Back from the customer visit. They build garden machines for a large manufacturer, who sells them under its own name and reopens the price every year. They need a robotic lawn mower that works without a boundary wire, also beside trees and houses: 40,000 a year. It sells as a premium product, but cost matters at every price round, so they want few special parts and bought parts with second sources.

What they asked for:
- Lawns up to 2,500 m², mown within a day, on slopes up to 45%.
- 2.6 hours of mowing per charge at a mean draw of 65 W. Recharged within 90 minutes.
- Cutting height set from the phone, covering at least 25 to 60 mm.
- Along a wall, on one side at least, no more than 70 mm left uncut, measured from the machine's widest point.
- At most 780 x 620 x 340 mm and 22 kg, so that one person can lift it.
- IP66. It stays outdoors all season and gets hosed down.
- IEC 60335-2-107. The blades must stop within 2 s of a press on a stop control on top, or of the machine being lifted.
- It will run into trunks and posts at full speed. It must notice a push from ahead or from the side at the front, and survive.
- Status readable on the machine itself.

What it must fit: the manufacturer's dock exists and charges 21.6 V lithium-ion packs. Its tongue is 60 mm wide and 12 mm thick, lies level with its middle 139 mm above the ground, and has one contact on each side edge. The manufacturer also plans powered accessories and wants a covered outlet for them, 3 A at pack voltage.

Dock, charger and reference antenna are not ours. Processes and suppliers are open.

## Design

**What the lawn and the slope ask**

I take 0.8 m/s and a cut 237 mm wide. That gives 0.19 m²/s, or about 1,770 m² in 2.6 hours. If overlap, turns and slow borders cost a third, three charges mow 3,500 m² in about 11 hours.

On 45% the slope angle is 24.2 degrees. At 19.8 kg the slope pulls with 194 x 0.41 = 80 N, and grass drag at a tenth of the load on the ground adds 18 N. On wheels of 122.5 mm radius this is 98 x 0.1225 / 2 = 6.0 N m each.

A run into a post at full speed carries 0.5 x 19.8 x 0.8² = 6.3 J.

**Two driven wheels, with the weight over them**

Four driven wheels would climb best. But two more stators and magnet rings add 3.3 kg, and even without the casters the machine then passes 22 kg. So two rear wheels drive and steer, and two casters carry the nose. The battery lies low between the drive wheels, its middle 14 mm behind the axle. I expect about 70% of the weight there.

A 3,000 rpm motor would need about 48:1 to turn a wheel at 62 rpm: several stages to grease, seal and wear. I choose direct-drive hub motors, rated 6.5 N m and 14 N m at peak. With an air gap 139.5 mm across and a core 20 mm long, the rated shear is 6.5 / (2π x 0.0698² x 0.020) = 11 kPa, modest for a closed motor. The price is more copper and magnet, and no friction brake.

The stator sits on a fixed axle of C45, 15 mm across at the bearings, with a 7 mm bore for the leads. A die-cast drum and cover turn round it on two 6202 bearings.

**Cutting close to the wall**

A disc in the middle would leave 157 mm uncut. I move it 95 mm to the right, which leaves 62 mm. The blade circle then passes 7 mm from the sweep of the right caster.

A rigid bar meets a stone with its whole mass. Six swinging blades of about 3 g fold back instead. At 2,800 rpm each pulls on its screw with 0.0029 x 293² x 0.10 = 25 N. The motor drives the disc directly: 0.32 N m x 293 rad/s = 94 W.

**Raising the blades through a sealed floor**

The blade motor stands in a cup that travels 50 mm, for cutting heights of 20 to 70 mm. A lever or cam could be driven back by the 15 N deck and would need a brake. A Tr8x2 screw climbs at 0.09, below a friction of about 0.15, so it holds by itself. At 100 N it needs about 0.09 N m. A 180 rpm gearmotor through 20 and 40 teeth moves the deck at 3 mm/s and gives under 1 W for that.

The cup runs on two 8 mm rods. The bushed one stands 20 mm from the screw, and its bush is 16 mm long, so the screw's push jams it only above a friction of 16 / (2 x 20) = 0.4. The other rod runs in a slot and only stops rotation.

A sliding seal round a 70 mm cup would work in grit. A rubber bellows closes the gap instead.

**One dry box, and panels that may leak**

Sealing the outer skin would mean sealing every seam round display, visor and door. I seal an inner tub and lid instead, with a 4 mm sponge cord squeezed to 2.8 mm under 13 screws. The tub's floor lies 152 mm up, over the cutting deck, and drops to 80 mm between the wheels for the battery. A hatch closes that bay from below. Three equal driver boards sit on a finned A380 plate that closes the floor and leads their heat out.

**Finding the way**

Satellite positioning alone is weak beside houses and trees; cameras alone are weak on open lawn and in the dark. I use both: an antenna under the plastic top, a front camera with a depth sensor, and one camera in each flank.

**Bumps, lifting and stopping**

The bumper floats and can go back 14 mm. The tub's front guide posts rest in its V-shaped windows, so a side push also drives it back past its sensor. Two springs of about 3.2 N/mm give 19 N at rest and 108 N at the end, and take (19 + 108) / 2 x 0.014 = 0.9 J. That is the whole blow at 0.3 m/s, to which the mower slows near borders and obstacles it sees. At full speed the rest goes into ribbed stops under the tub.

Each caster stem drops 18 mm when the nose is lifted, and a sensor sees it. The arm is 12 mm S355 rod. A 300 N side knock at the ground, 130 mm below the lower bush, gives 300 x 130 / 170 = 230 MPa, under the yield of 355. That is the plain rod; the collar's weld just below the bush and the housing's three screws in the tub have still to be worked out.

The stop key has a magnet at each end, so a press anywhere on it trips. It disables the motor bridges without the computer, and the shorted windings brake the disc.

**Meeting the dock**

The slot narrows from a mouth 118 mm wide to a throat of 62, then 61 mm. The sprung bronze contacts stand 58 mm apart, so the 60 mm tongue bends each by 1 mm. The accessory outlet sits behind a snap-on door in the left flank.

**Forty thousand a year**

This volume pays for moulds, die-casting dies and press tools. The large mouldings have 3 to 3.5 mm main walls, draft and cored bosses. Most outer panels are ASA for the sun, tub and lid flame-retardant PC-ABS, the bumper PP. Motor cup, lift frame and disc are glass-filled nylon. Castings are machined only where they seat, centre, seal or take a screw or key. Two sizes of thread-forming screw hold most of the screwed mouldings. Bearings, O-rings, screws and lip seals are catalogue sizes with several makers; the motors, cameras and radio are bought as units.

**Leads, assembly and service**

Each wheel's leads pass through its axle to a plug that fits through the mount, so a wheel comes off from outside after two set screws. Seven leads from the shell end in two sealed plugs on the tub's left wall, so the shell lifts off a closed tub. The blade motor's lead has a loop for the stroke.

Wheels go on the tub first, then lift, boards and casters. Lid and battery hatch close the box, and it is leak-tested before panels and bumper hide it. Guard, hub and disc come last, from below, and blades change without opening anything.

**Check against the brief**

- Size: met, 698 x 550 x 307 mm over the wheel covers, of 780 x 620 x 340 allowed.
- Mass: 19.8 kg by the sum of parts, to be summed again with the changes named below. They may add 2.2 kg at most, and beyond 1.6 kg the 45% slope takes more than the rated 6.5 N m.
- 2,500 m² in a day: met on paper, with a third allowed for losses.
- 45% slope: torque not shown. Straight uphill takes 6.0 of 6.5 N m, but with the drag assumed above; taller grass and turns draw on the 14 N m peak. Drag and winding heat must be measured on a bank; if they ask for more, the motors need a longer core. Grip to be tested: before weight shifts to the rear it needs a friction of about 0.8. If the tyres slip, they need deeper lugs or more of the weight. Holding there without supply is missed: the mower creeps down a steep bank, at an estimated 0.15 m/s. Each drive wheel needs a parking lock that a spring closes and current holds open, within the 65 W; its place in or beside the closed hub motor has to be worked out. Whether the locked tyres also grip nose down, with less weight on them, must be tested.
- 2.6 hours at 65 W: 21.6 V x 8 Ah / 65 W = 2.66 h. To be tested; this leaves nothing for an ageing pack. A larger one is needed, and its room in the bay, mass and charging time have to be settled before release.
- Recharge: 8 Ah at 7.4 A takes 65 minutes before the current tapers. To be tested against 90.
- Cutting height: met, 20 to 70 mm for the 25 to 60 asked; the setting comes from the phone through the radio module's Bluetooth. The deck does not float, so humps can be scalped at the low settings. Mowing trials must show whether the carrier needs sprung upward travel at the lead nut.
- Uncut strip: met, 275 - 95 - 118 = 62 mm on the right, of 70 allowed.
- IP66: to be tested.
- 2 s stop: to be tested for the key; I estimate 1 s. Missed for some lifts: one dropped caster alone counts only after 10 s, and a lift by the tail shows only once the nose hangs too. The drive wheels need a sprung drop with sensors too, and how their mounts can give way and stay sealed has to be worked out. Any two of the four wheels down must then stop the disc at once; one alone may just hang over a hollow.
- Safety standard: to be tested, with those lifts still to be solved. The blade circle lies only 36 mm inside the right bumper's edge, so the foot probe is the hard test. The guard's right plate hangs 10 mm below the blades. Ahead of it, 60 mm would stand open between the plate and the right caster's sweep, so five tines hang from the guard there, as deep as the plate and with gaps of 13 mm for the grass. The probe must show whether 10 mm is enough, and whether it finds a way round the comb's inner end when the caster is turned away; tall wet grass must show whether the comb clogs, and runs over stones and roots whether its thin tines hold, for a broken one opens the way to the blades again.
- Bumps: noticing a push, from ahead or from the side, and surviving a full-speed knock are to be tested; the springs take only a seventh of the energy. What the other 5.4 J do to the tub's stops must be calculated first.
- Finding its way beside trees and houses: to be tested.
- Status display: a dot matrix with a lit border is drawn; whether it reads in full sun is to be tested, and sets the brightness of the module.
- Dock: met on size, with 0.5 mm a side at the tightest place.
- Accessory outlet: to be tested. The socket takes 5 A, but the 3 A also pass the 17-pole plug on the tub, whose thin pins must share them.
- Few special parts: doubtful, with 59 parts of our own design. Which trim would you give up, the wheel inlays for instance?
- Second sources: met for bearings, O-rings, lip seals and screws; still to be found for motors, battery pack, vision computer, cameras, radio, antenna and display.
- Cost: not costed. The hub motors are the first item to question in a price round.

The model that follows has neither the drive wheels' sprung drop, nor the parking locks, nor the larger battery yet. It cannot be released until lifting it anywhere stops the blades, the probe shows that toes stay clear of them on the right, a dead mower stays put on a bank, and the larger battery is settled. The trim can wait for your answer.

design.py (build123d, millimetres) builds the pieces and their assembly, and ends with product, the parts list, where each made piece names the folder of its shop programs. Its other words: bodies: what moves as one, the first standing still; joins: how the copies of a body hold; joints: a tree, each at 0 in the pose drawn; after: joints that move first; stops: copies that meet at the end of a range; couples: gears, screws, belts and cables; rolls: how it runs on the floor; springs: their two ends; cables: drawn only; order: each copy with the way it comes from, and how far; show: about six seconds of the product at work; along: threaded on before the wire is fixed; yearly: how many are made in a year; spec: the ratings, loads, sizes and flows of such a product; turn: leaves its place by turning; drives: what moves each axis; tools: tool points with their payload; unit: two parts of one bought reducer or screw. Part 1 of 4:

FILE: design.py
"""Robotic lawn mower without boundary wire: two hub motors, two casters, one six-blade disc on a powered lift."""

import math
from functools import cache, partial
from itertools import accumulate

from build123d import *
from build123d.topology.shape_core import SkipClean


# Frame: x forward from the rear axle, y to the left, z up from the lawn. Body panels and chassis share this origin.
SIDE, FRONT = Plane.XZ, Plane.YZ  # outlines in (x, z) that rise toward -y, and in (y, z) that rise toward +x
WALL, SEAM, BOND = 3, 0.4, 0.1  # mouldings' wall, gap between panels, glue line
DRAFT = math.tan(math.radians(1))
BOSS, PILOT, CLEAR = 8.6, 3.3, 4.8  # for the 4.2 thread-forming housing screws
SMALL_BOSS, SMALL_PILOT, SMALL_CLEAR = 6, 2.3, 3.3  # for the 2.9 thread-forming board screws

# Top surface: a long arc with a crown across it
TOP_APEX_X, TOP_APEX_Z, TOP_RADIUS, TOP_CROWN = -640, 334, 6950, 2500

# Body shell, in plan: foot, shoulder crease and top edge, from the handle round the right flank and the nose
SHELL_FOOT_Z, NOSE_FOOT_Z = 140, 120
CREASE_Z, CREASE_FALL, CREASE_TOP, BELT_DROP = 274, 0.178, 289, 22
SHELL_ROWS = [
    ((-101, 0), (-93, 0), (-64, 0)),
    ((-97, -62), (-90, -60), (-62, -50)),
    ((-81, -119), (-76, -114), (-51, -94)),
    ((-44, -159), (-40, -151), (-23, -125)),
    ((22, -195), (24, -182), (33, -154)),
    ((90, -221), (92, -203), (100, -178)),
    ((165, -230), (165, -216), (168, -197)),
    ((250, -230), (250, -221), (250, -211)),
    ((330, -230), (328, -222), (326, -215)),
    ((385, -227), (380, -219), (372, -207)),
    ((428, -213), (420, -206), (408, -185)),
    ((467, -184), (456, -181), (433, -160)),
    ((501, -150), (488, -149), (440, -128)),
    ((533, -105), (518, -101), (430, -85)),
    ((548, -55), (531, -52), (417, -40)),
    ((552, 0), (535, 0), (413, 0)),
    ((548, 55), (531, 52), (413, 40)),
    ((533, 105), (518, 101), (416, 85)),
    ((501, 150), (488, 148), (421, 125)),
    ((470, 175), (459, 169), (416, 146)),
    ((430, 187), (424, 180), (397, 156)),
    ((370, 190), (368, 184), (354, 158)),
    ((290, 190), (290, 183), (285, 158)),
    ((210, 190), (210, 181), (210, 157)),
    ((142, 188), (142, 178), (142, 154)),
    ((70, 183), (70, 174), (70, 148)),
    ((4, 173), (5, 164), (10, 138)),
    ((-46, 156), (-42, 148), (-25, 123)),
    ((-81, 119), (-76, 114), (-51, 94)),
    ((-97, 62), (-90, 60), (-62, 50)),
]
ARCH = [(146, 60, 0), (139, 230, 112), (-13, 253, 200), (-400, 296, 0), (-400, 60, 0)]  # the shell's lower edge over the wheels
HANDLE_SLOT = [(-56, 0, 400), (-46, -96, 34), (14, -131, 6), (9, 0, 0), (14, 124, 6), (-46, 96, 34)]
SEAM_X, SEAM_Y, SEAM_TAPER = 403, 155, 0.025  # visor and nose panel lie ahead of and between these
DECK_OPENING = [(92, -54, 12), (420, -54, 0), (420, 94, 0), (92, 94, 12)]
TOWERS = [(104, -152), (372, -186), (108, 134), (366, 136)]  # the shell's feet on the chassis
PANEL_SCREWS = [(42, -98), (42, 98), (140, -125), (200, 128), (325, 122), (382, -135)]
DISPLAY_SCREWS = [(195, -85), (305, -85), (255, -190)]
CUP_DEPTH, DISPLAY_LEAD, DISPLAY_LEAD_Z, DECK_DRAIN = 13, (205, -135), 280, (66, 20, 10)

# Top panel and its key well
PANEL_EDGE = [(1, 0), (3, -55), (10, -98), (30, -131), (70, -151), (120, -171), (172, -191), (250, -209), (326, -214), (372, -206), (408, -184), (437, -157),
              (472, -124), (497, -93), (511, -55), (514, 0), (511, 55), (497, 93), (472, 124), (442, 148), (400, 155), (345, 156), (285, 156), (210, 155),
              (142, 149), (85, 140), (35, 123), (11, 96), (3, 55)]
WELL_X, WELL_Z, WELL_FALL, WELL_FLARE = 122, 279, 4.7, 1.4
WELL_FLOOR = [(0, -28, 5), (310, -46, 0), (310, 82, 0), (40, 60, 40), (0, 48, 8)]
STOP_AT, STOP_SIZE, STOP_TOP, STOP_STROKE = (189, 11), (37, 72), 289, 3
STOP_RELIEF, STOP_RELIEF_Z = 1, 271.5  # the key's collar widens fore and aft toward its foot, so that a press on an edge rocks the key and cannot wedge it
KEY_X, KEY_YS, KEY_SIZE, KEY_TOP = 228, (-15, 11, 37), (14, 19), 277
KEY_BOARD_Z, KEY_COLLAR_Z = 256, 265
KEY_BOARD_SCREWS = [(157, -22), (157, 44), (248, -22), (248, 44)]
MAT_TRAY, MAT_TRAY_Z, MAT_T = (165, 215), 258.5, 1.1  # the silicone mat's low part, which drains to both sides under the stop key

# Display housing on the right flank
DISPLAY_PLAN = [(171, -240, 0), (333, -240, 0), (333, -49, 14), (171, -49, 14)]
DISPLAY_FACE = Plane((252, -133, 285), x_dir=(1, 0, -0.127), z_dir=(0.127, -0.065, 1))
FLANK = Plane((252, -233.2, 141), x_dir=(1, 0, 0), z_dir=(0, -math.cos(math.radians(5)), math.sin(math.radians(5))))
SCREEN = [(174, -213, 3), (330, -211, 3), (330, -52, 11), (174, -52, 11)]
BORDER = 4.5

# Flank cameras: the panel, the mouth of its funnel, the lens (x, y, z)
RIGHT_PANEL, RIGHT_MOUTH, RIGHT_LENS = [(244, 152, 2), (314, 152, 2), (314, 222, 3), (244, 231, 3)], [(247, 195, 2), (311, 195, 2), (311, 219, 2), (247, 228, 2)], (264, -215, 215)
LEFT_PANEL, LEFT_MOUTH, LEFT_LENS = [(303, 120, 0), (371, 120, 0), (369, 199, 3), (305, 211, 3)], [(308, 174, 2), (366, 174, 2), (366, 196, 2), (308, 207, 2)], (327, 176, 194)
RIGHT_PANEL_LINE, LEFT_PANEL_LINE = (246, 312, 166), (305, 369, 153)  # a fine groove across each panel: from x, to x, height
CAMERA_EARS, CAMERA_SEAT = 17, 9

# Expansion door and the bay behind it
DOOR_OPENING, DOOR_FOOT_Z = [(159, 149, 3), (272, 149, 3), (272, 258, 3), (159, 274, 3)], 157
BAY, BAY_FLOOR_Y = [(157, 147, 5), (274, 147, 5), (274, 224, 5), (157, 238, 5)], 150
DOOR_HOOKS, DOOR_HOOK_Z, HOOK_FOOT_Y, SOCKET_AT = ((170, -1), (261, 1)), 192, 179.5, (215, 205)

# Visor, light strip, window, nose panel
BROW = Plane((521, 0, 226), x_dir=(math.cos(math.radians(5)), 0, -math.sin(math.radians(5))), z_dir=(math.sin(math.radians(5)), 0, math.cos(math.radians(5))))
BROW_PLAN = [(-150, -222, 0), (-3, -83, 75), (1, 0, 500), (-3, 83, 75), (-150, 222, 0)]
STRIP_HALF, STRIP_SEAT = 144, 3
VISOR_LAND_Z, STRIP_LAND_Z = 186.7, 229.4  # flats for the gates
WINDOW = [(-41, 196, 3), (41, 196, 3), (43, 221, 3), (-43, 221, 3)]
EYE_Z, EYE_SEAT_X, EYE_EARS = 208, 500, 53
VISOR_SCREWS, VISOR_SEAT_X = [(-68, 209), (68, 209)], 492
SLOT_Z, SLOT_MOUTH, SLOT_THROAT, THROAT_X = 139, (118, 28), (62, 15), (529, 499)
NOSE_SCREWS, NOSE_SEAT_X = [(-88, 134), (88, 134)], 512
CONTACT_SEAT_X, CONTACT_Y, CONTACT_WINDOW = 498, 48, (29, 41, 7.2)  # each contact reaches through a side of the throat: from y, to y, height
ANGLE_DROP, ANGLE_REACH, ANGLE_T = 12, 34, 1.5  # the steel angle that holds visor and nose panel

# Bumper
BUMPER_PLAN = [(60, -249, 0), (436, -249, 170), (571, -98, 110), (577, 0, 500), (571, 98, 110), (472, 209, 110), (60, 209, 0)]
BUMPER_END_X, BUMPER_FOOT_Z, BUMPER_WALL, BUMPER_TRAVEL, BUMPER_SWAY = 142, 70, 3.5, 14, 4.2
BUMPER_FLANK, BUMPER_NOSE = (129, 139, 18), (111, 117, 22)  # height of the outer edge, of the inner edge, and the slope's width
FLUTE_X, FLUTE_PITCH, FLUTES, FLUTE_DEPTH = 181, 31.2, 6, 7
BUMPER_GUIDES = [(152, -120, 139), (152, 85, 139), (464, -18, 117), (464, 18, 117)]
BUMPER_SPRING_Y, BUMPER_SPRING_X, BUMPER_SPRING_Z = 46, (481, 526), 115.3
BUMP_MAGNET, BUMP_MAGNET_Z = (152, 30), 148.4  # the tub's floor shuts it into its pocket

# Tail cover and fenders
TAIL_PLAN = [(30, -165, 0), (-101, -162, 22), (-119, -70, 300), (-123, 0, 500), (-119, 70, 300), (-101, 162, 22), (30, 165, 0)]
TAIL_FRONT_X, TAIL_TOP_Z, TAIL_FALL, TAIL_CROWN = -8, 236, 0.186, 650
TAIL_RECESS, TAIL_RECESS_X = [(-52, 130, 8), (52, 130, 8), (64, 180, 6), (-64, 180, 6)], -110
TAIL_NOTCH = [(110, 136, 5), (200, 100, 0), (200, 179, 0), (110, 178, 4)]
TAIL_SCREWS = [(-45, 160), (45, 160), (-78, 118), (78, 118)]
FENDER_PLAN, FENDER_Z = [(-112, -263, 12), (81, -255, 14), (78, -205, 5), (-117, -212, 6)], (250, 267)
FENDER_ARM_PLAN = [(-110, -86, 6), (-98, -170, 0), (-100, -214, 0), (-30, -214, 0), (-24, -170, 0), (-24, -86, 6)]
FENDER_SCREWS, FENDER_SEAT_Z = [(-42, 98), (-68, 98)], 210

# Drive wheel, along its axis from the tyre's inner face
WHEEL_R, TREAD_R, TYRE_W, WHEEL_Y, LUGS = 122.5, 112.5, 56, 213, 18
RIM_R, COVER_R, COVER_RISE, COVER_EDGE_Z = 105.7, 102.5, 6, 56
COVER_WINDOW = [(-3, 91, 7), (9, 33, 9), (46, 19, 5), (33.5, 82, 9)]
COVER_SCOOP = [(46, 104, 0), (60, 26, 8), (116, 54, 0), (100, 100, 0)]
COVER_SCREW_R, RIM_WEB_Z, RIM_KEYS = 97, (14, 17), 15

# Casters
CASTER_AT, CASTER_R, CASTER_W, CASTER_TRAIL, CASTER_TURN, CASTER_GROOVES = (434, 110), 50, 48, 28, -105, 40
CASTER_DIMPLES, CASTER_DIMPLE_D = (32, 3, 90), 9  # round the cap: radius, count, start

# Sealed chassis: a high floor over the cutting deck, and a keel between the wheels
TUB = [(-85, -115, 20), (112, -115, 16), (160, -167, 24), (418, -167, 30), (496, -78, 30), (496, 78, 30), (440, 142, 20), (402, 142, 12), (380, 115, 12), (-85, 115, 20)]
RIM_Z, FLOOR_Z, KEEL_Z, KEEL_X, FLANGE_W, CORD, CORD_SEAT = 180, 152, 80, 95, 8, 4, 2.8
CASE_WALL = 3.5
DECK_Z = FLOOR_Z + CASE_WALL
CROSS_WALL_X, CASTER_RIB_Z, FLOOR_RIB_T = 402, 173, 2.2  # the ribs of the floor's front
CROSS_WALL_DIP = [(-36, 180, 0), (-16, 166, 0), (66, 166, 0), (86, 180, 0)]  # the way of the computer's and the cameras' leads
STOP_RIB_YS, STOP_RIB_Z = (-23, -12, 12, 23), 162  # one on each side of each gusset of the bumper's stops
LID_Z, LID_FRONT_Z, LID_REAR_Z = 247, 196, 198
LID_SCREWS = [((-98, 0), 0), ((-55, -128), 90), ((-55, 128), -90), ((55, -128), 90), ((55, 128), -90), ((200, -180), 90), ((310, -180), 90), ((200, 128), -90),
              ((310, 128), -90), ((440, -162), 139), ((421, 155), -90), ((488, -107), 139), ((488, 107), -139)]  # each ear, and the way to its wall
TOWER_EARS = [(32, 40), (90, 19), (-90, 19), (-90, 21)]  # way and distance from each tower to the wall
ANTENNA_GROMMET, FLOOR_GROMMETS = (124, 42), [(450, -62), (450, 62)]
PORT_XS, PORT_Y, PORT_Z, PORT_D = (324, 345), 115.5, 164, 12.2  # two sealed sockets in the left wall take the shell's leads
GROMMET_HOLE, VENTS = 9, [(445, 0, LID_FRONT_Z), (215, 43, LID_Z)]  # the second membrane lets the sounder be heard
MOUNT_Y, MOUNT_SCREW, MOUNT_SPIGOT, MOUNT_LENGTH, MOUNT_BORE_Z = 127, 26, 48, 74, 44  # axle mounts
MOUNT_LEAD_IN = (2, 20)  # length and angle of the cone that eases a mount's O-ring into the tub
MOUNT_LUG, SET_SCREW_ZS = 18, (52, 67)  # two set screws under each mount

# Battery bay
BATTERY_X, BATTERY, BATTERY_Z = -14, (80, 150, 58), 82
HATCH_OPENING, GASKET_T, GASKET_GAP, GASKET_BAND = (88, 188), 2.5, 1.7, (1, 7)
HATCH_Z = KEEL_Z - GASKET_GAP
HATCH_SCREWS = [(BATTERY_X + dx, y) for dx in (-56, 56) for y in (-72, 0, 72)] + [(BATTERY_X + dx, y) for dx in (-26, 26) for y in (-106, 106)]
STRAP_W, STRAP_T, STRAP_FOOT_Z, STRAP_SCREW_Y, STRAP_HOLE = 20, 1.2, 88, 86, 3.6

# Hub motor, along the wheel's axis from the tyre's inner face
AXLE_D, AXLE_SEAT_D, AXLE_BORE, AXLE_FLAT = 15, 20, 7, 8.5
AXLE_END, AXLE_SEAT, AXLE_TIP = -41, (12, 35), 46
DIMPLE, DIMPLE_OFFSET, MOTOR_PLUG_L = (6, 2, 2.6), 0.3, 60  # a set screw's seat: mouth, bore and depth; it lies outboard of the screw, which so draws the axle home
KEY_W, KEYWAY, KEYWAY_FLOOR, LEAD_SLOT = 4, (-35, -19), 5, (13, 26, 6)
WHEEL_BEARING, SEAL = (15, 35, 11), (20, 30, 7)  # 6202, and a DIN 3760 lip seal
DRUM_BORE, DRUM_FLANGE_D, DRUM_FACE, DRUM_SCREW_R, DRUM_PAD = 150, 178, 8, 83, 4.5
MAGNET_RING, AIR_GAP_D, POLES, TEETH = (14, 36), 139.5, 30, 27


# Cutting deck at its highest; the blades' height is the cutting height
DISC_AT, CUT_Z, STROKE = (231, -95), 70, 50
BLADES, BLADE, BLADE_HOLE, BLADE_TAIL, BLADE_PIVOT_R = 6, (35, 18, 0.7), 6.2, 9.5, 92.6
GUARD_HALF, GUARD_FOOT_Z, GUARD_CORNER, CUP_FOOT_Z, LIP_PLATE = 128.5, 60, 10, 118, (68, 26, 1.5)
GUARD_PLATES, GUARD_ROOF = ((-99, 121), (-116, 121)), (-97, 107)  # from x, to x: the right and the left side plate, and the roof between them
GUARD_TOP_Z, GUARD_GATE = CUP_FOOT_Z - LIP_PLATE[2], (62, 0)
GUARD_COMB = (115, 124, (-111, -95, -79, -63, -47))  # the tines ahead of the right plate, between the blades and the caster's sweep: from x, to x, and each one's y
DISC_R, DISC_Z, HUB_Z, HUB_SCREW_R = 104, 72, 93, 22
MOTOR_D, MOTOR_L, MOTOR_SCREW_R, MOTOR_PILOT, SHAFT_D, SHAFT_FLAT = 57, 62, 22, 25, 8, 3
CUP_D, CUP_TOP_Z, ROD_R, ROD_D, ROD_L, BUSH_Z = 70, 221, 48, 8, 80, (211, 229)
ROD_BUSH_D, ROD_BUSH_L, ROD_SLOT, LIP_R, LIP_SEAT = 10, 16, (8.25, 10, 2), 31.2, 1.5  # the bellows' lip lies between the cup and a steel plate
ROD_BUSH_FREE = (10.08, 8.13)  # outside and bore as delivered; pressed into a seat of its nominal size, the bush closes to 8 E10 round the h8 rod

# Lift
SCREW_AT, GEARMOTOR_AT, HOME_AT = (DISC_AT[0] - ROD_R, DISC_AT[1]), (DISC_AT[0] - ROD_R - 30, DISC_AT[1]), (DISC_AT[0] + 44, DISC_AT[1])
ROD_TURNS, ROD_Z, NUT_SCREW_R = (204, 90), DECK_Z - 0.5, 8.5  # the bushed rod stands close beside the screw, so that the carrier cannot jam
LEAD, MODULE, PINION_TEETH, GEAR_TEETH, GEAR_Z, GEAR_W = 2, 1, 20, 40, 235.5, 5.5
FRAME_PLAN = [(134, -108, 10), (206, -158, 14), (256, -158, 14), (290, -118, 10), (290, -72, 10), (256, -32, 14), (206, -32, 14), (134, -82, 10)]
FRAME_FEET, FRAME_FOOT_Z = [((170, -143), 55), ((283, -141), 140), ((283, -49), -140), ((170, -47), -55)], 166
LIFT_BEARING = (5, 11, 5)  # 685
LIFT_SEAT_R, LIFT_SEAT_CHAMFER = LIFT_BEARING[1] / 2 + 0.02, 0.5  # the outer rings slide into tub and frame, so that no press works through the balls
LIFT_END_PLAY, JOURNAL_CHAMFER = 0.3, 0.3  # the play lies over the upper bearing; the carrier's weight keeps the screw on the lower one

# Caster arm and its housing
CASTER_BEARING = (12, 28, 8)  # 6001
ARM_D, ARM_BEND, ARM_TOP_Z, ARM_OVER_Z, ARM_SIDE, COLLAR = 12, 15, 180, 110, -35, (16, 12.2, 4)
HOUSING_Z, HOUSING_SCREW_R, HOUSING_TURN, CASTER_DROP = (130, 161), 20, 45, 18
STEM_BUSH = (14, 20, 9)  # outside, flange, length in the seat

# Boards and modules: middle, size and screws
BOARD_Z, BOARD_T, BOARD_HOLE, PIN_HOLE = 163, 1.6, 3.2, 2.2
MAIN_AT, MAIN_SIZE, MAIN_HOLES = (229, 43), (130, 120), [(-60, -55), (60, -55), (60, 55), (-60, 55), (0, 0)]
SINK_AT, SINK_Z, SINK_SCREWS = (354, -40), FLOOR_Z - GASKET_GAP, [(-56, -60), (-56, 0), (-56, 60), (0, 106), (56, 80), (56, 20), (56, -35), (0, -106)]
DRIVERS_AT, DRIVER_SIZE, DRIVER_HOLES = [(SINK_AT[0], SINK_AT[1] + dy) for dy in (-62, 0, 62)], (80, 60), [(-35, -25), (35, -25), (35, 25), (-35, 25)]
DRIVER_Z, PAD_X, PAD_SIZE, PAD_GAP = SINK_Z + 4, 14, (16, 46, 1.5), 1.2  # the board squeezes the pad by a fifth
HALL_SIZE, HALL_SCREW, HALL_PIN = (-7, 23, -9, 9), (18, 0), (-4, 5.5)
STEM_SENSOR, STEM_SENSOR_Z, STEM_SENSOR_TURN = (-12.3, -17.6), 181, 235  # beside each stem's ring magnet while its caster carries the nose
HALL_PLACES = [*(((CASTER_AT[0] + STEM_SENSOR[0], side * CASTER_AT[1] + STEM_SENSOR[1], STEM_SENSOR_Z), STEM_SENSOR_TURN) for side in (-1, 1)),
               ((BUMP_MAGNET[0] + 4, BUMP_MAGNET[1], BOARD_Z), 180), ((*HOME_AT, 234), 120)]
KEY_BOARD = (143, 255, -29, 51)
COMPUTER_AT, COMPUTER_HOLES = (448, 0), [(x, y) for x in (-33, 33) for y in (-38, 38)]
RADIO_AT, RADIO_SCREWS, ANTENNA_SCREWS = (62, 0), [(62, -48), (62, 48)], [(62, -36), (62, 36)]
# Plugs on the boards: the middle of each, from its board's origin
MAIN_PLUGS = {"battery": (-40, 47), "thermistor": (-57, 36), "charge plus": (45, 50), "charge minus": (45, -52), "left drive": (55, 25), "right drive": (55, 5),
              "blade drive": (55, -15), "computer": (57, -35), "lift": (-42, -53), "bump": (-25, -53), "home": (-13, -53), "right lift": (-1, -53), "left lift": (11, -53),
              "top": (-57, -28), "radio": (-57, -4)}
FEED_PLUG, MOTOR_PLUG, HALL_PLUG, KEY_PLUG = (-33, 0), (32, 0), (7, -5.8), (156.2, 11)
CONTACT_W, CONTACT_T = 6.3, 0.8


# ---------------------------------------------------------------- shapes that the pieces share


SkipClean.clean = False  # faces of the sculpted skins stay as they are cut
join, cut, keep = (partial(add, mode=mode, clean=False) for mode in (Mode.ADD, Mode.SUBTRACT, Mode.INTERSECT))


def rect(x0, x1, y0, y1, r=0):
    return [(x0, y0, r), (x1, y0, r), (x1, y1, r), (x0, y1, r)]


def about(x, y, length, width, r=0):
    return rect(x - length / 2, x + length / 2, y - width / 2, y + width / 2, r)


def polar(radius, count, start=0, centre=(0, 0)):
    return [(centre[0] + radius * math.cos(a), centre[1] + radius * math.sin(a)) for a in (math.radians(start + 360 * k / count) for k in range(count))]


def outline(corners, inset=0.0):
    """A closed wire through corners (x, y, radius), moved inward by inset."""
    if sum(a[0] * b[1] - a[1] * b[0] for a, b in zip(corners, corners[1:] + corners[:1])) < 0:
        corners = corners[::-1]
    points, ends = [Vector(x, y) for x, y, _ in corners], []
    for k, (here, (_, _, r)) in enumerate(zip(points, corners)):
        a, b = (here - points[k - 1]).normalized(), (points[(k + 1) % len(points)] - here).normalized()
        here += Vector(-a.Y - b.Y, a.X + b.X) * (inset / (1 + a.dot(b)))
        turn = math.atan2(a.cross(b).Z, a.dot(b))
        r = r and max(r - inset * math.copysign(1, turn), 0.4)
        reach = r * math.tan(abs(turn) / 2)
        ends.append((here - a * reach, a, here + b * reach, r))
    edges = []
    for (start, way, end, r), following in zip(ends, ends[1:] + ends[:1]):
        assert (following[0] - end).dot(following[1]) > 0, corners
        if r:
            edges.append(Edge.make_tangent_arc(start, way, end))
        edges.append(Edge.make_line(end, following[0]))
    return Wire(edges)


def block(corners, *levels, on=Plane.XY):
    """A drafted solid through one outline at several levels: (height, inset), or a height alone."""
    levels = [v if isinstance(v, tuple) else (v, 0) for v in levels]
    return Solid.make_loft([on.location * Pos(0, 0, h) * outline(corners, inset) for h, inset in levels], ruled=True)


def tapered(corners, root, tip, inset=0.0, slope=DRAFT, on=Plane.XY):
    """An outline that narrows with its draft from the height root to the height tip."""
    return block(corners, (root, inset), (tip, inset + abs(tip - root) * slope), on=on)


def turned(profile, x=0, y=0, on=Plane.XY):
    """A solid of revolution through (radius, height), standing at x, y."""
    face = Face(Wire.make_polygon([(r, 0, h) for r, h in profile]))
    return on.location * Pos(x, y) * Solid.revolve(face, 360, Axis.Z)


def post(x, y, d, tip, root, slope=DRAFT, on=Plane.XY):
    """A boss or core pin, d across at its tip, that widens with its draft toward its root."""
    return turned([(0, tip), (d / 2, tip), (d / 2 + abs(root - tip) * slope, root), (0, root)], x, y, on)


def pilot(x, y, mouth, floor, d=PILOT, on=Plane.XY):
    """The cored hole of a thread-forming screw, d across at its mouth."""
    out = math.copysign(0.2, mouth - floor)
    return turned([(0, floor), (d / 2 - abs(mouth - floor) * DRAFT * 0.6, floor), (d / 2, mouth + out), (0, mouth + out)], x, y, on)


def rib(a, b, root, tip, thick=1.6, on=Plane.XY):
    """A straight rib from a to b, so thick at its tip."""
    across = Vector(a[1] - b[1], b[0] - a[0]).normalized() * (thick / 2)
    corners = [(p[0] + s * across.X, p[1] + s * across.Y, 0) for p, s in ((a, -1), (b, -1), (b, 1), (a, 1))]
    return block(corners, (tip, 0), (root, -abs(root - tip) * DRAFT * 0.6), on=on)


def behind(plane, depth=0.0):
    """All that lies more than depth behind a plane."""
    return block(rect(-900, 900, -900, 900), -900, -depth, on=plane)


def crowned(height, x0, x1, y0, y1, deep=330):
    """What lies under the surface z = height(x, y), a parabola both ways."""
    pole = lambda a, mid, b: (a, 2 * mid - (a + b) / 2, b)
    xs, ys = (x0, (x0 + x1) / 2, x1), (y0, (y0 + y1) / 2, y1)
    rows = zip(*(pole(*(height(x, y) for x in xs)) for y in ys))
    face = Face.make_bezier_surface([[(x, y, z) for y, z in zip(ys, pole(*row))] for x, row in zip(xs, rows)])
    return Solid.extrude(face, (0, 0, -deep))


def top_z(x, y, drop=0.0):
    return TOP_APEX_Z - drop - (x - TOP_APEX_X) ** 2 / (2 * TOP_RADIUS) - y ** 2 / (2 * TOP_CROWN)


@cache
def under_top(drop=0.0):
    return crowned(lambda x, y: top_z(x, y, drop), -160, 640, -330, 330)


def cup_z(x, y):
    """The floor of a screw cup in the shell's deck."""
    return round(top_z(x, y, WALL) - CUP_DEPTH)


def loop(points, like=None):
    """A smooth closed curve through points, paced as the points of like are spaced."""
    like = [Vector(p) for p in like or points]
    paces = [0, *accumulate((b - a).length for a, b in zip(like, like[1:] + like[:1]))]
    return Wire([Edge.make_spline([Vector(p) for p in points], periodic=True, parameters=paces)])


@cache
def body(inset=0.0):
    """The outer form of shell and nose, or the same form inset further in: wall, belt, shoulder and deck."""
    columns = []
    for foot, crease, top in SHELL_ROWS:
        foot, top = Vector(*foot, SHELL_FOOT_Z), Vector(*top, top_z(*top, WALL))
        crease = Vector(*crease, min(CREASE_Z - CREASE_FALL * crease[0], CREASE_TOP))
        belt = foot + (crease - foot) * (1 - BELT_DROP / (crease.Z - foot.Z))
        full = min(max((foot.X - 380) / 130, 0), 1) * 0.85  # toward the nose the wall stands upright under its belt
        belt += Vector(foot.X - belt.X, foot.Y - belt.Y) * full
        columns.append([foot, belt, crease, top])
    rings = []
    for k, column in enumerate(columns):
        before, after = columns[k - 1], columns[(k + 1) % len(columns)]
        moved = []
        for i, here in enumerate(column):
            along = (after[i] - here).normalized() + (here - before[i]).normalized()
            normals = [along.cross(column[j + 1] - column[j]).normalized() for j in (max(i - 1, 0), min(i, 2))]
            moved.append(here - (normals[0] + normals[1]) * (inset / (1 + normals[0].dot(normals[1]))))
        foot, belt, crease, top = moved
        down, up = foot - belt, top - crease
        rings.append([foot + down * ((NOSE_FOOT_Z - 8 - foot.Z) / down.Z), belt, crease, top + up * ((311 - 0.125 * top.X - top.Z) / (up.Z + 0.125 * up.X))])
    form = Solid.make_loft([loop(ring, [c[2] for c in columns]) for ring in zip(*rings)], ruled=True)
    return (form & under_top(WALL + inset)).solid()


def between_seams(inset=0.0):
    """The room of visor and nose panel between the shell's two seams."""
    wires = []
    for z in (100, 300):
        half = SEAM_Y + (z - 250) * SEAM_TAPER
        corners = [(SEAM_X, -half, 0), (SEAM_X + 200, 200 * SEAM_TAPER - half, 0), (SEAM_X + 200, half - 200 * SEAM_TAPER, 0), (SEAM_X, half, 0)]
        wires.append(Pos(0, 0, z) * outline(corners, inset))
    return Solid.make_loft(wires, ruled=True)


def sideways(corners, inner, outer, inset=0.0):
    """A window in a flank, from y = inner out to y = outer, that widens outward."""
    return tapered(corners, -outer, -inner, inset - abs(outer - inner) * DRAFT / 2, on=SIDE)


# ---------------------------------------------------------------- shell and top


def arch(grow=0.0):
    return block(ARCH, (-400, -grow), (400, -grow), on=SIDE)


def handle_slot(grow=0.0):
    return tapered(HANDLE_SLOT, 320, 240, -1 - grow, 3 * DRAFT)


def camera_notches(grow=0.0):
    """Open at the foot: the left one takes its camera panel, the right one lies behind the display housing."""
    right = [(232, 120, 0), (324, 120, 0), (321, 238, 6), (235, 238, 6)]
    return [block(LEFT_PANEL, (-300, -grow), (-165, -grow), on=SIDE), block(right, (200, -grow), (300, -grow), on=SIDE)]


def shell_pins(grow=0.0):
    """The hollows of the towers and screw cups, open to the top."""
    towers = [post(x, y, 7 + 2 * grow, RIM_Z + 17 - grow, 320) for x, y in TOWERS]
    return towers + [post(x, y, BOSS + 1 + 2 * grow, cup_z(x, y) - grow, 320, 2 * DRAFT) for x, y in PANEL_SCREWS + DISPLAY_SCREWS]


@cache
def make_shell():
    with BuildPart() as shell:
        join(body())
        cut(body(WALL) - handle_slot(WALL))
        for opening in (handle_slot(), arch(), between_seams(), *camera_notches()):
            cut(opening)
        cut(block(rect(0, 600, -300, 300), 100, SHELL_FOOT_Z))
        cut(sideways(DOOR_OPENING, 148, 200))
        cut(tapered(DECK_OPENING, 320, 235))
        # towers, screw cups and the display's cable way
        join([pin & under_top(WALL + 1.5) for pin in shell_pins(2.5)])
        join([rib((x - 30, y), (x + 30, y), 320, round(top_z(x, y)) - 40, 1.4) & under_top(WALL + 1.5) for x, y in TOWERS])
        cut(shell_pins())
        join([post(x, y, BOSS, RIM_Z, RIM_Z + 15) for x, y in TOWERS])
        cut([pilot(x, y, RIM_Z, RIM_Z + 18) for x, y in TOWERS])
        cut([post(x, y, CLEAR, cup_z(x, y) + 1, cup_z(x, y) - 3) for x, y in PANEL_SCREWS + DISPLAY_SCREWS])
        cut([post(*DISPLAY_LEAD, 17, 260, 300), post(*DECK_DRAIN, 260, 310, 0)])
    return shell.part


WELL = Plane((WELL_X, 0, WELL_Z), x_dir=(math.cos(math.radians(WELL_FALL)), 0, -math.sin(math.radians(WELL_FALL))),
             z_dir=(math.sin(math.radians(WELL_FALL)), 0, math.cos(math.radians(WELL_FALL))))


def well(drop=0.0):
    shift = drop * (math.hypot(1, WELL_FLARE) - WELL_FLARE)
    return block(WELL_FLOOR, (-drop, -shift), (22 - drop, -shift - 22 * WELL_FLARE), on=WELL)


def panel_plan(low, high):
    return Solid.extrude(Face(loop([(x, y, low) for x, y in PANEL_EDGE])), (0, 0, high - low))


STOP_PLAN, STOP_FOOT = (about(*STOP_AT, STOP_SIZE[0] + 2 * relief, STOP_SIZE[1], 8) for relief in (0, STOP_RELIEF))


def key_openings():
    """The ways of the stop key and the three small keys through the well's floor."""
    root, tip, gap, slope = KEY_COLLAR_Z - 1, 290, 0.5, DRAFT * 0.6
    levels = [(STOP_FOOT, root), (STOP_FOOT, KEY_COLLAR_Z), (STOP_PLAN, STOP_RELIEF_Z), (STOP_PLAN, tip)]
    stop = Solid.make_loft([Pos(0, 0, z) * outline(plan, (z - root) * slope - gap) for plan, z in levels], ruled=True)
    return [stop] + [tapered(about(KEY_X, y, *KEY_SIZE, 3), root, tip, -gap, slope) for y in KEY_YS]


VISOR_ANGLES = [(VISOR_SEAT_X - ANGLE_REACH, y, z + ANGLE_DROP) for y, z in VISOR_SCREWS]


@cache
def make_top_panel():
    with BuildPart() as panel:
        join(panel_plan(220, 320) & under_top())
        cut(well())
        # key collars and screw bosses under the skin
        feet = [(x, y, cup_z(x, y)) for x, y in PANEL_SCREWS] + VISOR_ANGLES
        below = [post(x, y, BOSS, z, 320, DRAFT * 0.6) for x, y, z in feet] + [post(x, y, SMALL_BOSS, KEY_BOARD_Z, 320, DRAFT * 0.6) for x, y in KEY_BOARD_SCREWS]
        below += [block(s, (KEY_COLLAR_Z, -2.3), (290, -2.6)) for s in [STOP_FOOT] + [about(KEY_X, y, *KEY_SIZE, 3) for y in KEY_YS]]
        cut(under_top(WALL) - well(WALL) - below)
        cut([pilot(x, y, z, top_z(x, y) - 3) for x, y, z in feet])
        cut([pilot(x, y, KEY_BOARD_Z, WELL_Z - 3 - (x - WELL_X) * math.tan(math.radians(WELL_FALL)), SMALL_PILOT) for x, y in KEY_BOARD_SCREWS])
        cut(key_openings())
        cut([post(x, y, 11, 250, 300) for x, y in DISPLAY_SCREWS] + [post(*DISPLAY_LEAD, 17, 250, 300)])
    return panel.part


STOP_POSTS, STOP_MAGNETS = ([(STOP_AT[0], STOP_AT[1] + side * reach) for side in (-1, 1)] for reach in (15, 27))
STOP_CEILING = STOP_TOP - 3.4


@cache
def make_stop_key():
    plan, foot = STOP_PLAN, KEY_COLLAR_Z - 2
    with BuildPart() as key:
        join(block(plan, (foot, -0.2), (STOP_TOP - 4, 0.1), (STOP_TOP + 2, 4)))
        keep(behind(Plane((*STOP_AT, STOP_TOP), z_dir=(0.06, 0, 1))))
        join(block(STOP_FOOT, (foot, -2.4), (KEY_COLLAR_Z, -2.4)))
        cut(block(plan, (foot - 1, 1.8), (STOP_CEILING - 1.5, 2.3), (STOP_CEILING, 3.4)))
        # two spring posts that end the stroke on the mat's pads; outside them a magnet at each end, north pole down, so that a press anywhere trips
        join([post(x, y, 7.2, MAT_TRAY_Z + STOP_STROKE, STOP_CEILING + 1, DRAFT * 0.6) for x, y in STOP_POSTS])
        cut([post(x, y, 4, STOP_CEILING, MAT_TRAY_Z, DRAFT * 0.6) for x, y in STOP_POSTS])
        join([post(x, y, 11, foot, STOP_CEILING + 1, DRAFT * 0.6) for x, y in STOP_MAGNETS])
        cut([turned([(0, foot - 1), (4.05, foot - 1), (4.05, foot + 3), (3.4, foot + 3), (3.2, STOP_CEILING), (0, STOP_CEILING)], x, y) for x, y in STOP_MAGNETS])
    return key.part


MAT_FOOT_Z, KEY_LEAD_Z = KEY_BOARD_Z - BOARD_T - 1.5, KEY_BOARD_Z + 2.6


def mat_form(inset=0.0):
    """The mat's outside with its keys, or the same form inset further in."""
    hood = block(rect(*KEY_BOARD, 2), (MAT_FOOT_Z - inset, inset * 1.9 / MAT_T - 1.8), (KEY_COLLAR_Z + 0.1 - inset, inset * 1.9 / MAT_T - 1.7))
    keys = [block(about(KEY_X, y, *KEY_SIZE, 3), (KEY_COLLAR_Z - 2, inset * 1.6), (KEY_TOP - 1 - inset * 2.5, 0.2 + inset * 1.6), (KEY_TOP - inset * 2.5, 1.2 + inset * 1.6))
            for y in KEY_YS]
    return hood - tapered(rect(*MAT_TRAY, -60, 80), 270, MAT_TRAY_Z - inset, -1.6 * inset) + keys


@cache
def make_keypad():
    """One silicone hood over the whole key board: it grips the board's edge, the four bosses and the lead, and only its three keys show."""
    under = KEY_BOARD_Z - BOARD_T
    with BuildPart() as pad:
        join(mat_form())
        cut(mat_form(MAT_T) - block(rect(100, 300, -60, 80), 240, under))
        cut(block(rect(*KEY_BOARD, 2), (MAT_FOOT_Z - 1, 0.3), (under + 0.5, 1.1)))  # the lip that snaps under the board
        # plungers over the switches, pads under the stop key's posts, sleeves round the bosses, and the lead's way
        join([post(KEY_X, y, 4, KEY_BOARD_Z + 5.2, KEY_TOP - 2) for y in KEY_YS] + [post(x, y, 11, KEY_BOARD_Z, MAT_TRAY_Z - 0.5) for x, y in STOP_POSTS])
        join([post(x, y, SMALL_BOSS + 2.4, KEY_COLLAR_Z - 4, KEY_COLLAR_Z - 0.5) for x, y in KEY_BOARD_SCREWS])
        cut([post(x, y, SMALL_BOSS - 0.3, KEY_COLLAR_Z - 5, KEY_COLLAR_Z + 1, 0) for x, y in KEY_BOARD_SCREWS])
        cut(post(KEY_PLUG[1], KEY_LEAD_Z, 4, KEY_BOARD[0] + 1, KEY_BOARD[0] - 3, 0, FRONT))
    return pad.part


# ---------------------------------------------------------------- display


def display_form(inset=0.0):
    """Inside the display housing's flank, bevel and top."""
    corner = Plane((252, -218, 276), z_dir=(FLANK.z_dir + DISPLAY_FACE.z_dir))
    return behind(FLANK, min(inset, 2.6)) & behind(DISPLAY_FACE, inset) & behind(corner, inset - 1.5)


def display_pocket(grow=0.0):
    return tapered(SCREEN, 310, 240, 2.8 - grow) - under_top(-2.5 + grow)


@cache
def make_display_housing():
    with BuildPart() as housing:
        join(tapered(DISPLAY_PLAN, SHELL_FOOT_Z + 1, 310, -0.8, DRAFT * 0.6) & display_form())
        # under the overhanging rim: the tray, and the two cheeks that close on the shoulder
        cheeks = [block(rect(x - 1.2, x + 1.2, -240, -180), (205, 0.4), (310, -0.5)) for x in (SCREEN[0][0] + 2.2, SCREEN[1][0] - 2.2)]
        tray = tapered(SCREEN, 310, 240, 0.2) - under_top(-0.2)
        cut(display_form(WALL) - tray - [cheek - body(-0.5) - (under_top(-0.2) & panel_plan(220, 320)) for cheek in cheeks])
        cut(display_pocket())
        cut(tapered(SCREEN, 310, 240, -0.4) - behind(DISPLAY_FACE, 2))
        cut(sideways(RIGHT_PANEL, -218, -240))
        # screw bosses, and the seat of the lead's grommet
        join([post(x, y, BOSS, cup_z(x, y), top_z(x, y) + 1.3, DRAFT * 0.6) for x, y in DISPLAY_SCREWS])
        cut([pilot(x, y, cup_z(x, y), top_z(x, y) - 0.5) for x, y in DISPLAY_SCREWS])
        join(post(*DISPLAY_LEAD, 16, DISPLAY_LEAD_Z - CASE_WALL, DISPLAY_LEAD_Z + 0.6))
        cut([post(*DISPLAY_LEAD, 13.4, DISPLAY_LEAD_Z, 290), post(*DISPLAY_LEAD, GROMMET_HOLE, 270, 290, 0)])
    return housing.part


def screen_layer(inset, top, bottom):
    """A layer of the display, between two depths under its face."""
    return (tapered(SCREEN, 310, 240, inset - 0.4) & behind(DISPLAY_FACE, top)) - behind(DISPLAY_FACE, bottom)


@cache
def make_light_border():
    """The light guide round the matrix; it carries the pane."""
    with BuildPart() as border:
        join(screen_layer(0.2, 0, 2 - BOND))
        join(screen_layer(3.6, 1, 3.6))
        cut(screen_layer(BORDER + 0.6, -1, 2 - BOND))
        cut(screen_layer(BORDER + 2.6, -1, 5))
    return border.part


@cache
def make_display_pane():
    with BuildPart() as pane:
        join(screen_layer(BORDER + 0.8, 0, 2 - 2 * BOND))
    return pane.part


def make_led_matrix():
    with BuildPart() as matrix:
        join(screen_layer(4.4, 3.6 + BOND, 5.3))
        join(screen_layer(BORDER + 3, 2.2, 7))
    return matrix.part


# ---------------------------------------------------------------- flank cameras and expansion bay


def funnel(mouth, lens, face_y, grow=0.0):
    """The view of a flank camera, from the flat round its lens out through the panel."""
    x, y, z = lens
    out = math.copysign(1, y)
    sections = [(about(x, z, 17, 17, 7), y - out * grow, 0), (mouth, face_y - out * grow * 0.7, 0), (mouth, face_y + out * 12, 0.35)]
    wires = [SIDE.location * Pos(0, 0, -at) * outline(corners, -grow - flare) for corners, at, flare in sections]
    return Solid.make_loft(wires, ruled=True)


def camera_posts(lens, root_y):
    """Two bosses behind a camera panel, and their holes with the lens's."""
    x, y, z = lens
    seat = -(y - math.copysign(CAMERA_SEAT, y))
    ears = [(x + 3 + dx, z + math.copysign(4, y)) for dx in (-CAMERA_EARS, CAMERA_EARS)]
    bosses = [post(*at, SMALL_BOSS, seat, -root_y, on=SIDE) for at in ears]
    holes = [pilot(*at, seat, seat - math.copysign(CAMERA_SEAT, y), SMALL_PILOT, on=SIDE) for at in ears]
    return bosses, holes + [post(x, z, 12.4, -y - math.copysign(1, y), seat, on=SIDE)]


def panel_line(x0, x1, z):
    return rect(x0, x1, z - 0.5, z + 0.5)


@cache
def make_right_camera_panel():
    bosses, holes = camera_posts(RIGHT_LENS, -226)
    with BuildPart() as panel:
        join(block(RIGHT_PANEL, (212, 0.3), (240, 0.3), on=SIDE) & behind(FLANK, 0.3))
        join(block(RIGHT_PANEL, (212, -3.5), (240, -3.5), on=SIDE) & behind(FLANK, 2.6 + BOND))
        cut(behind(FLANK, 4.3))
        cut(block(RIGHT_PANEL, (212, 2), (240, 2), on=SIDE) & behind(FLANK, 2.5))
        join([solid & behind(FLANK, 1.5) for solid in (funnel(RIGHT_MOUTH, RIGHT_LENS, -224, 1.8), *bosses)])
        cut([funnel(RIGHT_MOUTH, RIGHT_LENS, -224), *holes])
        cut(block(panel_line(*RIGHT_PANEL_LINE), 212, 240, on=SIDE) - behind(FLANK, 0.7))
    return panel.part

@cache
def make_left_camera_panel():
    bosses, holes = camera_posts(LEFT_LENS, 186)
    with BuildPart() as panel:
        join(block(LEFT_PANEL, (-200, 0.3), (-170, 0.3), on=SIDE) & body())
        join(block(LEFT_PANEL, (-200, -3.5), (-168, -3.5), on=SIDE) & body(WALL + BOND))
        cut(body(WALL + 1.5))
        cut(block(LEFT_PANEL, (-200, 2), (-168, 2), on=SIDE) & body(2.3))
        join([solid & body(1.5) for solid in (funnel(LEFT_MOUTH, LEFT_LENS, 184, 1.8), *bosses)])
        cut([funnel(LEFT_MOUTH, LEFT_LENS, 184), *holes])
        cut(block(panel_line(*LEFT_PANEL_LINE), -200, -170, on=SIDE) - body(0.4))
        cut(block(rect(0, 600, 0, 300), 100, SHELL_FOOT_Z))
    return panel.part


def make_flank_camera():
    """Lens along +z, the ears' face on z = 0."""
    with BuildPart() as camera:
        with Locations((3, -4, -1)):
            Box(2 * CAMERA_EARS + 7, 8, 2)
        with Locations((0, 0, -5)):
            Box(20, 20, 12)
        join(turned([(0, 0), (6, 0), (6, CAMERA_SEAT + 1.5), (4.6, CAMERA_SEAT + 1.5), (4.6, CAMERA_SEAT + 1), (2.5, CAMERA_SEAT + 2), (0, CAMERA_SEAT + 2.4)]))
        with Locations((3 - CAMERA_EARS, -4), (3 + CAMERA_EARS, -4)):
            Hole(SMALL_CLEAR / 2)
    return camera.part


@cache
def make_door():
    with BuildPart() as door:
        join(sideways(DOOR_OPENING, 148, 200, SEAM) & body())
        cut(body(WALL))
        cut(block(rect(0, 600, 0, 300), 100, DOOR_FOOT_Z))  # the finger gap
        for x, way in DOOR_HOOKS:  # snap hooks through the bay's floor, ramped both ways
            catch = BAY_FLOOR_Y - 2.6
            hook = [(-1.3, 184), (-0.9, catch - 3.5), (0.6, catch - 3.5), (1.7, catch - 0.9), (1.7, catch - 0.5), (1, catch), (1.3, HOOK_FOOT_Y), (1.9, HOOK_FOOT_Y),
                    (1.95, 184)]
            join(block([(x + way * dx, y, 0) for dx, y in hook], DOOR_HOOK_Z - 6, DOOR_HOOK_Z + 6))
    return door.part


@cache
def make_bay():
    """The dark tray behind the door, bonded into the shell."""
    with BuildPart() as bay:
        join(tapered(BAY, -195, 2.5 - BAY_FLOOR_Y, -1.2, on=SIDE) & body(WALL + BOND))
        cut(tapered(BAY, -195, -BAY_FLOOR_Y, 2.8, on=SIDE))
        cut(post(*SOCKET_AT, 16.2, -140, -155, 0, on=SIDE))
        cut([block(about(x - way * 0.5, DOOR_HOOK_Z, 3.2, 13), -155, -140, on=SIDE) for x, way in DOOR_HOOKS])
    return bay.part


# ---------------------------------------------------------------- visor and nose


@cache
def visor_form(inset=0.0):
    """The black band under the top panel: it leans out to the brow's lip, then back."""
    turn = min(inset, 2.5) * 0.6
    return block(BROW_PLAN, (-60, 14 + inset), (-2.2 + turn, 4.5 + inset), (turn * 0.8, inset * 1.25), (20, 9.5 + inset * 1.1), on=BROW)


VISOR_FOOT = Plane((511, 0, 184), z_dir=(0.42, 0, 1))


def strip_room(inset=0.0):
    return block([(-110, -STRIP_HALF - 4, 0), (20, -STRIP_HALF + 4, 0), (20, STRIP_HALF - 4, 0), (-110, STRIP_HALF + 4, 0)], (STRIP_SEAT + inset / 2, inset),
                 (30, inset - 6), on=BROW)


@cache
def make_visor():
    eye_posts = [(side * EYE_EARS, EYE_Z) for side in (-1, 1)]
    with BuildPart() as visor:
        join(visor_form() & between_seams(SEAM) & under_top(WALL + BOND))
        bosses = [post(y, z, BOSS, VISOR_SEAT_X, 530, DRAFT * 0.6, FRONT) for y, z in VISOR_SCREWS] + [post(y, z, SMALL_BOSS, EYE_SEAT_X, 530, on=FRONT) for y,
            z in eye_posts]
        cut((visor_form(2.5) & (Pos(-10, 0, 0) * between_seams(SEAM + 2.3))) - bosses)
        cut([behind(VISOR_FOOT), block(rect(400, 600, -200, 200), 100, VISOR_LAND_Z), strip_room() - visor_form(8)])
        cut(tapered(WINDOW, 530, 500, -0.3, on=FRONT))
        cut([pilot(y, z, VISOR_SEAT_X, 504.2, on=FRONT) for y, z in VISOR_SCREWS] + [pilot(y, z, EYE_SEAT_X, 508.5, SMALL_PILOT, FRONT) for y, z in eye_posts])
    return visor.part


@cache
def make_light_strip():
    with BuildPart() as strip:
        join(visor_form(0.2) & strip_room(2 * BOND) & under_top(WALL + BOND))
        cut([visor_form(3.4), block(rect(400, 600, -200, 200), 100, STRIP_LAND_Z)])
    return strip.part


def make_led_strip():
    with BuildPart() as leds:
        join(visor_form(3.4 + BOND) & block(rect(-100, 10, -135, 135), STRIP_SEAT + 0.6, STRIP_SEAT + 4.6, on=BROW))
        cut(visor_form(5))
    return leds.part


EYES = [(-15, 14), (6, 12), (22, 6)]  # camera, depth receiver, depth emitter: y and diameter


@cache
def make_front_window():
    with BuildPart() as window:
        join(block(WINDOW, (500, 0.2), (530, 0.2), on=FRONT) & visor_form(0.4))
        join(block(WINDOW, (500, -2.2), (530, -2), on=FRONT) & visor_form(2.5 + BOND))
        cut(visor_form(4))
        cut(tapered(WINDOW, 500, 530, 2, on=FRONT) & visor_form(2.4))
        cut([post(y, EYE_Z, d + 0.3, 505, 525, on=FRONT) for y, d in EYES])
    return window.part


def make_front_camera():
    """Colour camera and time-of-flight sensor in one sealed case; lenses along +z, the ears' face on z = 0."""
    with BuildPart() as camera:
        with Locations((0, 0, -1)):
            Box(2 * EYE_EARS + 8, 9, 2)
        with Locations((0, 0, -5)):
            Box(76, 22, 16)
        join([turned([(0, 0), (d / 2, 0), (d / 2, 13), (d / 2 - 1.2, 13), (d / 2 - 1.2, 12.6), (d / 5, 13.8), (0, 14)], y) for y, d in EYES])
        with Locations((-EYE_EARS, 0), (EYE_EARS, 0)):
            Hole(SMALL_CLEAR / 2)
    return camera.part


def charging_slot(grow=0.0, rear=0.0):
    """The funnel that takes the dock's tongue, and its throat."""
    levels = [(SLOT_THROAT, THROAT_X[1] - rear, 0.5), (SLOT_THROAT, THROAT_X[0] - grow / 2, 0), (SLOT_MOUTH, 548 - grow / 2, 0), (SLOT_MOUTH, 570, -0.8)]
    slot = Solid.make_loft([FRONT.location * Pos(0, 0, x) * outline(about(0, SLOT_Z, *size, 4), inset - grow) for size, x, inset in levels], ruled=True)
    guides = [((SLOT_THROAT[0] - 4, 5), THROAT_X[0] - 16 - grow), ((SLOT_MOUTH[0] - 8, 7), THROAT_X[0] + 6 - grow), ((SLOT_MOUTH[0] - 6, 8), 560)]
    return slot + Solid.make_loft([FRONT.location * Pos(0, 0, x) * outline(about(0, SLOT_Z, *size, 1.5), -grow) for size, x in guides], ruled=True)


def contact_windows(grow=0.0):
    inner, outer, high = CONTACT_WINDOW
    return [tapered(about(side * (inner + outer) / 2, SLOT_Z, outer - inner, high), THROAT_X[1] - 9, THROAT_X[0] - 2.5 + grow, -0.35 - grow, DRAFT * 0.6, FRONT) for side in (-1, 1)]


@cache
def make_nose_panel():
    with BuildPart() as nose:
        join(body() & between_seams(SEAM))
        bosses = [post(y, z, BOSS, NOSE_SEAT_X, 560, DRAFT * 0.6, FRONT) for y, z in NOSE_SCREWS]
        bosses += [post(y, SLOT_Z, SMALL_BOSS, CONTACT_SEAT_X, 545, DRAFT * 0.6, FRONT) for y in (-CONTACT_Y, CONTACT_Y)]
        cut(body(WALL) - charging_slot(2.4) - bosses)
        cut(charging_slot(0, 5))
        cut(visor_form(-0.3))
        cut(block(rect(380, 440, -200, 200), 190, 300))
        keep(block([(-141, NOSE_FOOT_Z, 6), (141, NOSE_FOOT_Z, 6), (152, 142, 0), (170, 300, 0), (-170, 300, 0), (-152, 142, 0)], 400, 600, on=FRONT))
        cut([pilot(y, z, NOSE_SEAT_X, 536.5, on=FRONT) for y, z in NOSE_SCREWS])
        # a window and a boss for each charging contact
        cut(contact_windows())
        cut([pilot(y, SLOT_Z, CONTACT_SEAT_X, CONTACT_SEAT_X + 16, SMALL_PILOT, FRONT) for y in (-CONTACT_Y, CONTACT_Y)])
    return nose.part


# ---------------------------------------------------------------- bumper


def bumper_form(heights, inset=0.0):
    edge, top, width = heights
    lean = (edge - BUMPER_FOOT_Z) * 2 * DRAFT
    return block(BUMPER_PLAN, (BUMPER_FOOT_Z - inset, inset), (edge - inset * 0.6, lean + inset), (top - inset, lean + width + inset * 0.3))


def bumper_notch(grow=0.0):
    """Where the bumper drops under the nose panel."""
    edge, top, width = BUMPER_NOSE
    keep = block(BUMPER_PLAN, (100, -6), (edge - grow - (top - edge) * 7.4 / width, -6), (top - grow, 1.4 + width))
    return block([(-141 - grow, 101, 0), (141 + grow, 101, 0), (158 + grow, 145, 0), (-158 - grow, 145, 0)], 400, 600, on=FRONT) - keep


def flutes(grow=0.0):
    """The ribs of the right flank comb the grass toward the disc."""
    y = BUMPER_PLAN[0][1]
    shape = lambda x: [(x - 14, y - 3, 0), (x + 12, y - 3, 0), (x + 3, y + FLUTE_DEPTH, 1), (x - 3, y + FLUTE_DEPTH, 1)]
    return [block(shape(FLUTE_X + k * FLUTE_PITCH), (60, -grow), (145, -grow - 1.8)) for k in range(FLUTES)]


def bumper_ends(thick, grow=0.0):
    return [block(rect(100, BUMPER_END_X + thick, y0, y1), (60, 0.6 - grow), (150, -0.6 - grow)) for y0, y1 in ((-300, -232), (182, 300))]


def bumper_opening():
    """The room inside the U, between the cross bar and the front shelf."""
    rear, seat = block(rect(100, 176, -300, 300), 60, 150), BUMPER_SPRING_X[1]
    shelf = block([(450, -33, 6), (530, -33, 0), (530, 33, 0), (450, 33, 6)], 100, 125) + block(rect(seat, 600, -62, 62), 100, 125)
    tongues = [block(rect(seat - 27, seat + 4, y - 3, y + 3, 1), 100, 125) for y in (-BUMPER_SPRING_Y, BUMPER_SPRING_Y)]  # the springs sit on them
    return block(BUMPER_PLAN, (100, 34), (150, 33)) - rear - (shelf + tongues)


def guide_ways():
    """The rear posts run in slots. The front ones rest in a V, so that a push from the side sways the bumper and drives it back past its sensor as well."""
    r, end = BOSS / 2 + 0.1, BOSS / 2 + 0.2 + BUMPER_TRAVEL
    slot = rect(-r - 0.7, end, -r - 0.35, r + 0.35, 4.4)
    half, apex = r + BUMPER_SWAY, -r * math.sqrt(2)
    vee = [(apex, 0, 3), (apex + half, -half, 2), (end, -half, 2), (end, half, 2), (apex + half, half, 2)]
    return [Pos(x, y) * block(plan, z - 5, z + 1) for (x, y, z), plan in zip(BUMPER_GUIDES, (slot, slot, vee, vee))]


@cache
def make_bumper():
    with BuildPart() as bumper:
        join(bumper_form(BUMPER_FLANK))
        cut([bumper_notch(), *flutes(), block(rect(0, BUMPER_END_X, -300, 300), (60, 0.6), (150, -0.6))])
        # end walls, the cross bar's web and the ribs in the flanks
        webs = [rib((x, -249), (x, 209), 138, 126, 2.4) for x in (BUMPER_END_X + 2.2, 174)]
        ribs = [rib((x, y), (x, 185 if y > 0 else -232), 138, 78, 1.6) for x, y in ((228, -247), (290, -247), (362, -247), (226, 207), (290, 207), (355, 207))]
        ribs += [rib((573, y), (545, y), 116, 78, 1.8) for y in (-55, 0, 55)]
        cut(bumper_form(BUMPER_FLANK, BUMPER_WALL) - bumper_notch(BUMPER_WALL) - flutes(2.6) - bumper_ends(3) - webs - ribs)
        cut(bumper_opening())
        cut(guide_ways())
        # the magnet's holder
        join(post(*BUMP_MAGNET, 12, BUMP_MAGNET_Z + 3, 138))
        cut([post(*BUMP_MAGNET, 7.8, BUMP_MAGNET_Z, BUMP_MAGNET_Z + 4, 0), post(*BUMP_MAGNET, 7.6, BUMP_MAGNET_Z - 2, 134)])
    return bumper.part


# ---------------------------------------------------------------- tail and fenders


@cache
def under_tail(drop=0.0):
    """What lies drop under the tail's top, which falls to the rear and is crowned across."""
    z = TAIL_TOP_Z - drop + (40 - TAIL_FRONT_X) * TAIL_FALL
    rim = z - TAIL_CROWN + math.sqrt(TAIL_CROWN ** 2 - 200 ** 2)
    arc = Edge.make_three_point_arc((40, -200, rim), (40, 0, z), (40, 200, rim))
    sides = Wire.make_polygon([(40, 200, rim), (40, 200, 20), (40, -200, 20), (40, -200, rim)], close=False)
    return Solid.extrude(Face(Wire([arc, *sides.edges()])), (-200, 0, -200 * TAIL_FALL))


@cache
def tail_form(inset=0.0):
    """The tail with its grip recess, corner notches and screw cups, or the same form inset further in."""
    levels = [(BUMPER_FOOT_Z - inset, 12 + inset), (101 + inset * 0.4, 7 + inset), (107 + inset * 0.4, inset), (260, inset)]
    hollows = [block(TAIL_RECESS, (-130, -8 - inset), (TAIL_RECESS_X + inset, 2 - inset * 0.6), on=FRONT)]
    for side in (-1, 1):
        floor = Plane((-100, side * 110, 150), z_dir=(0.88, -side * 0.48, 0))
        hollows.append(tapered([(side * y, z, r) for y, z, r in TAIL_NOTCH], -130, -40, -1 - inset, 2 * DRAFT, FRONT) & behind(floor, -inset))
    hollows += [post(y, z, 9.5 + 2 * inset, TAIL_SEAT_X - WALL + inset, -130, 2 * DRAFT, FRONT) for y, z in TAIL_SCREWS]
    return (block(TAIL_PLAN, *levels) & under_tail(inset)) - hollows


TAIL_SEAT_X = -103


@cache
def make_tail():
    with BuildPart() as tail:
        join(tail_form())
        cut(tail_form(WALL))
        cut(block(rect(TAIL_FRONT_X, 60, -200, 200), 0, 300))
        cut([block(about(y, 70, 11, 40, 2), -130, -86, on=FRONT) for y in range(-120, 121, 24)])  # comb along the lower edge
        # ways for the axles, the fenders' feet and the screws
        cut(block([(40, WHEEL_R - 33, 0), (40, WHEEL_R + 33, 0), (-30, WHEEL_R + 30, 29), (-30, WHEEL_R - 30, 29)], -200, 200, on=SIDE))
        cut([block([(0, y - 9, 0), (0, y + 9, 0), (-78, y + 7.5, 7), (-78, y - 7.5, 7)], 200, 250) for y in (-FENDER_SCREWS[0][1], FENDER_SCREWS[0][1])])
        cut([post(y, z, CLEAR, -108, -100, on=FRONT) for y, z in TAIL_SCREWS])
    return tail.part


def fender_blade(inset=0.0):
    low, top = FENDER_Z
    levels = [(low - 1, inset), (low + 3, inset + 0.3), (top + 3, 8.3 + inset)] if inset else [(low, 1.5), (low + 3, 0), (top + 3, 8)]
    return block(FENDER_PLAN, *levels) & crowned(lambda x, y: top - inset - (x + 25) ** 2 / 2800 - (y + 224) ** 2 / 210, -140, 110, -280, -190, 60)


def fender_arm(inset=0.0):
    """Under the bracket's top: the foot on the tail, the riser, and the arm out to the blade."""
    riser = [(-163 - inset, 190, 0), (-166 - inset, 247 - inset, 7 - inset), (-216, 261 - inset, 0), (-216, 190, 0)]
    return block(riser, -130, 0, on=FRONT) + (under_tail(inset - 4.3) & block(rect(-130, 0, -175, -80), 180, 260))
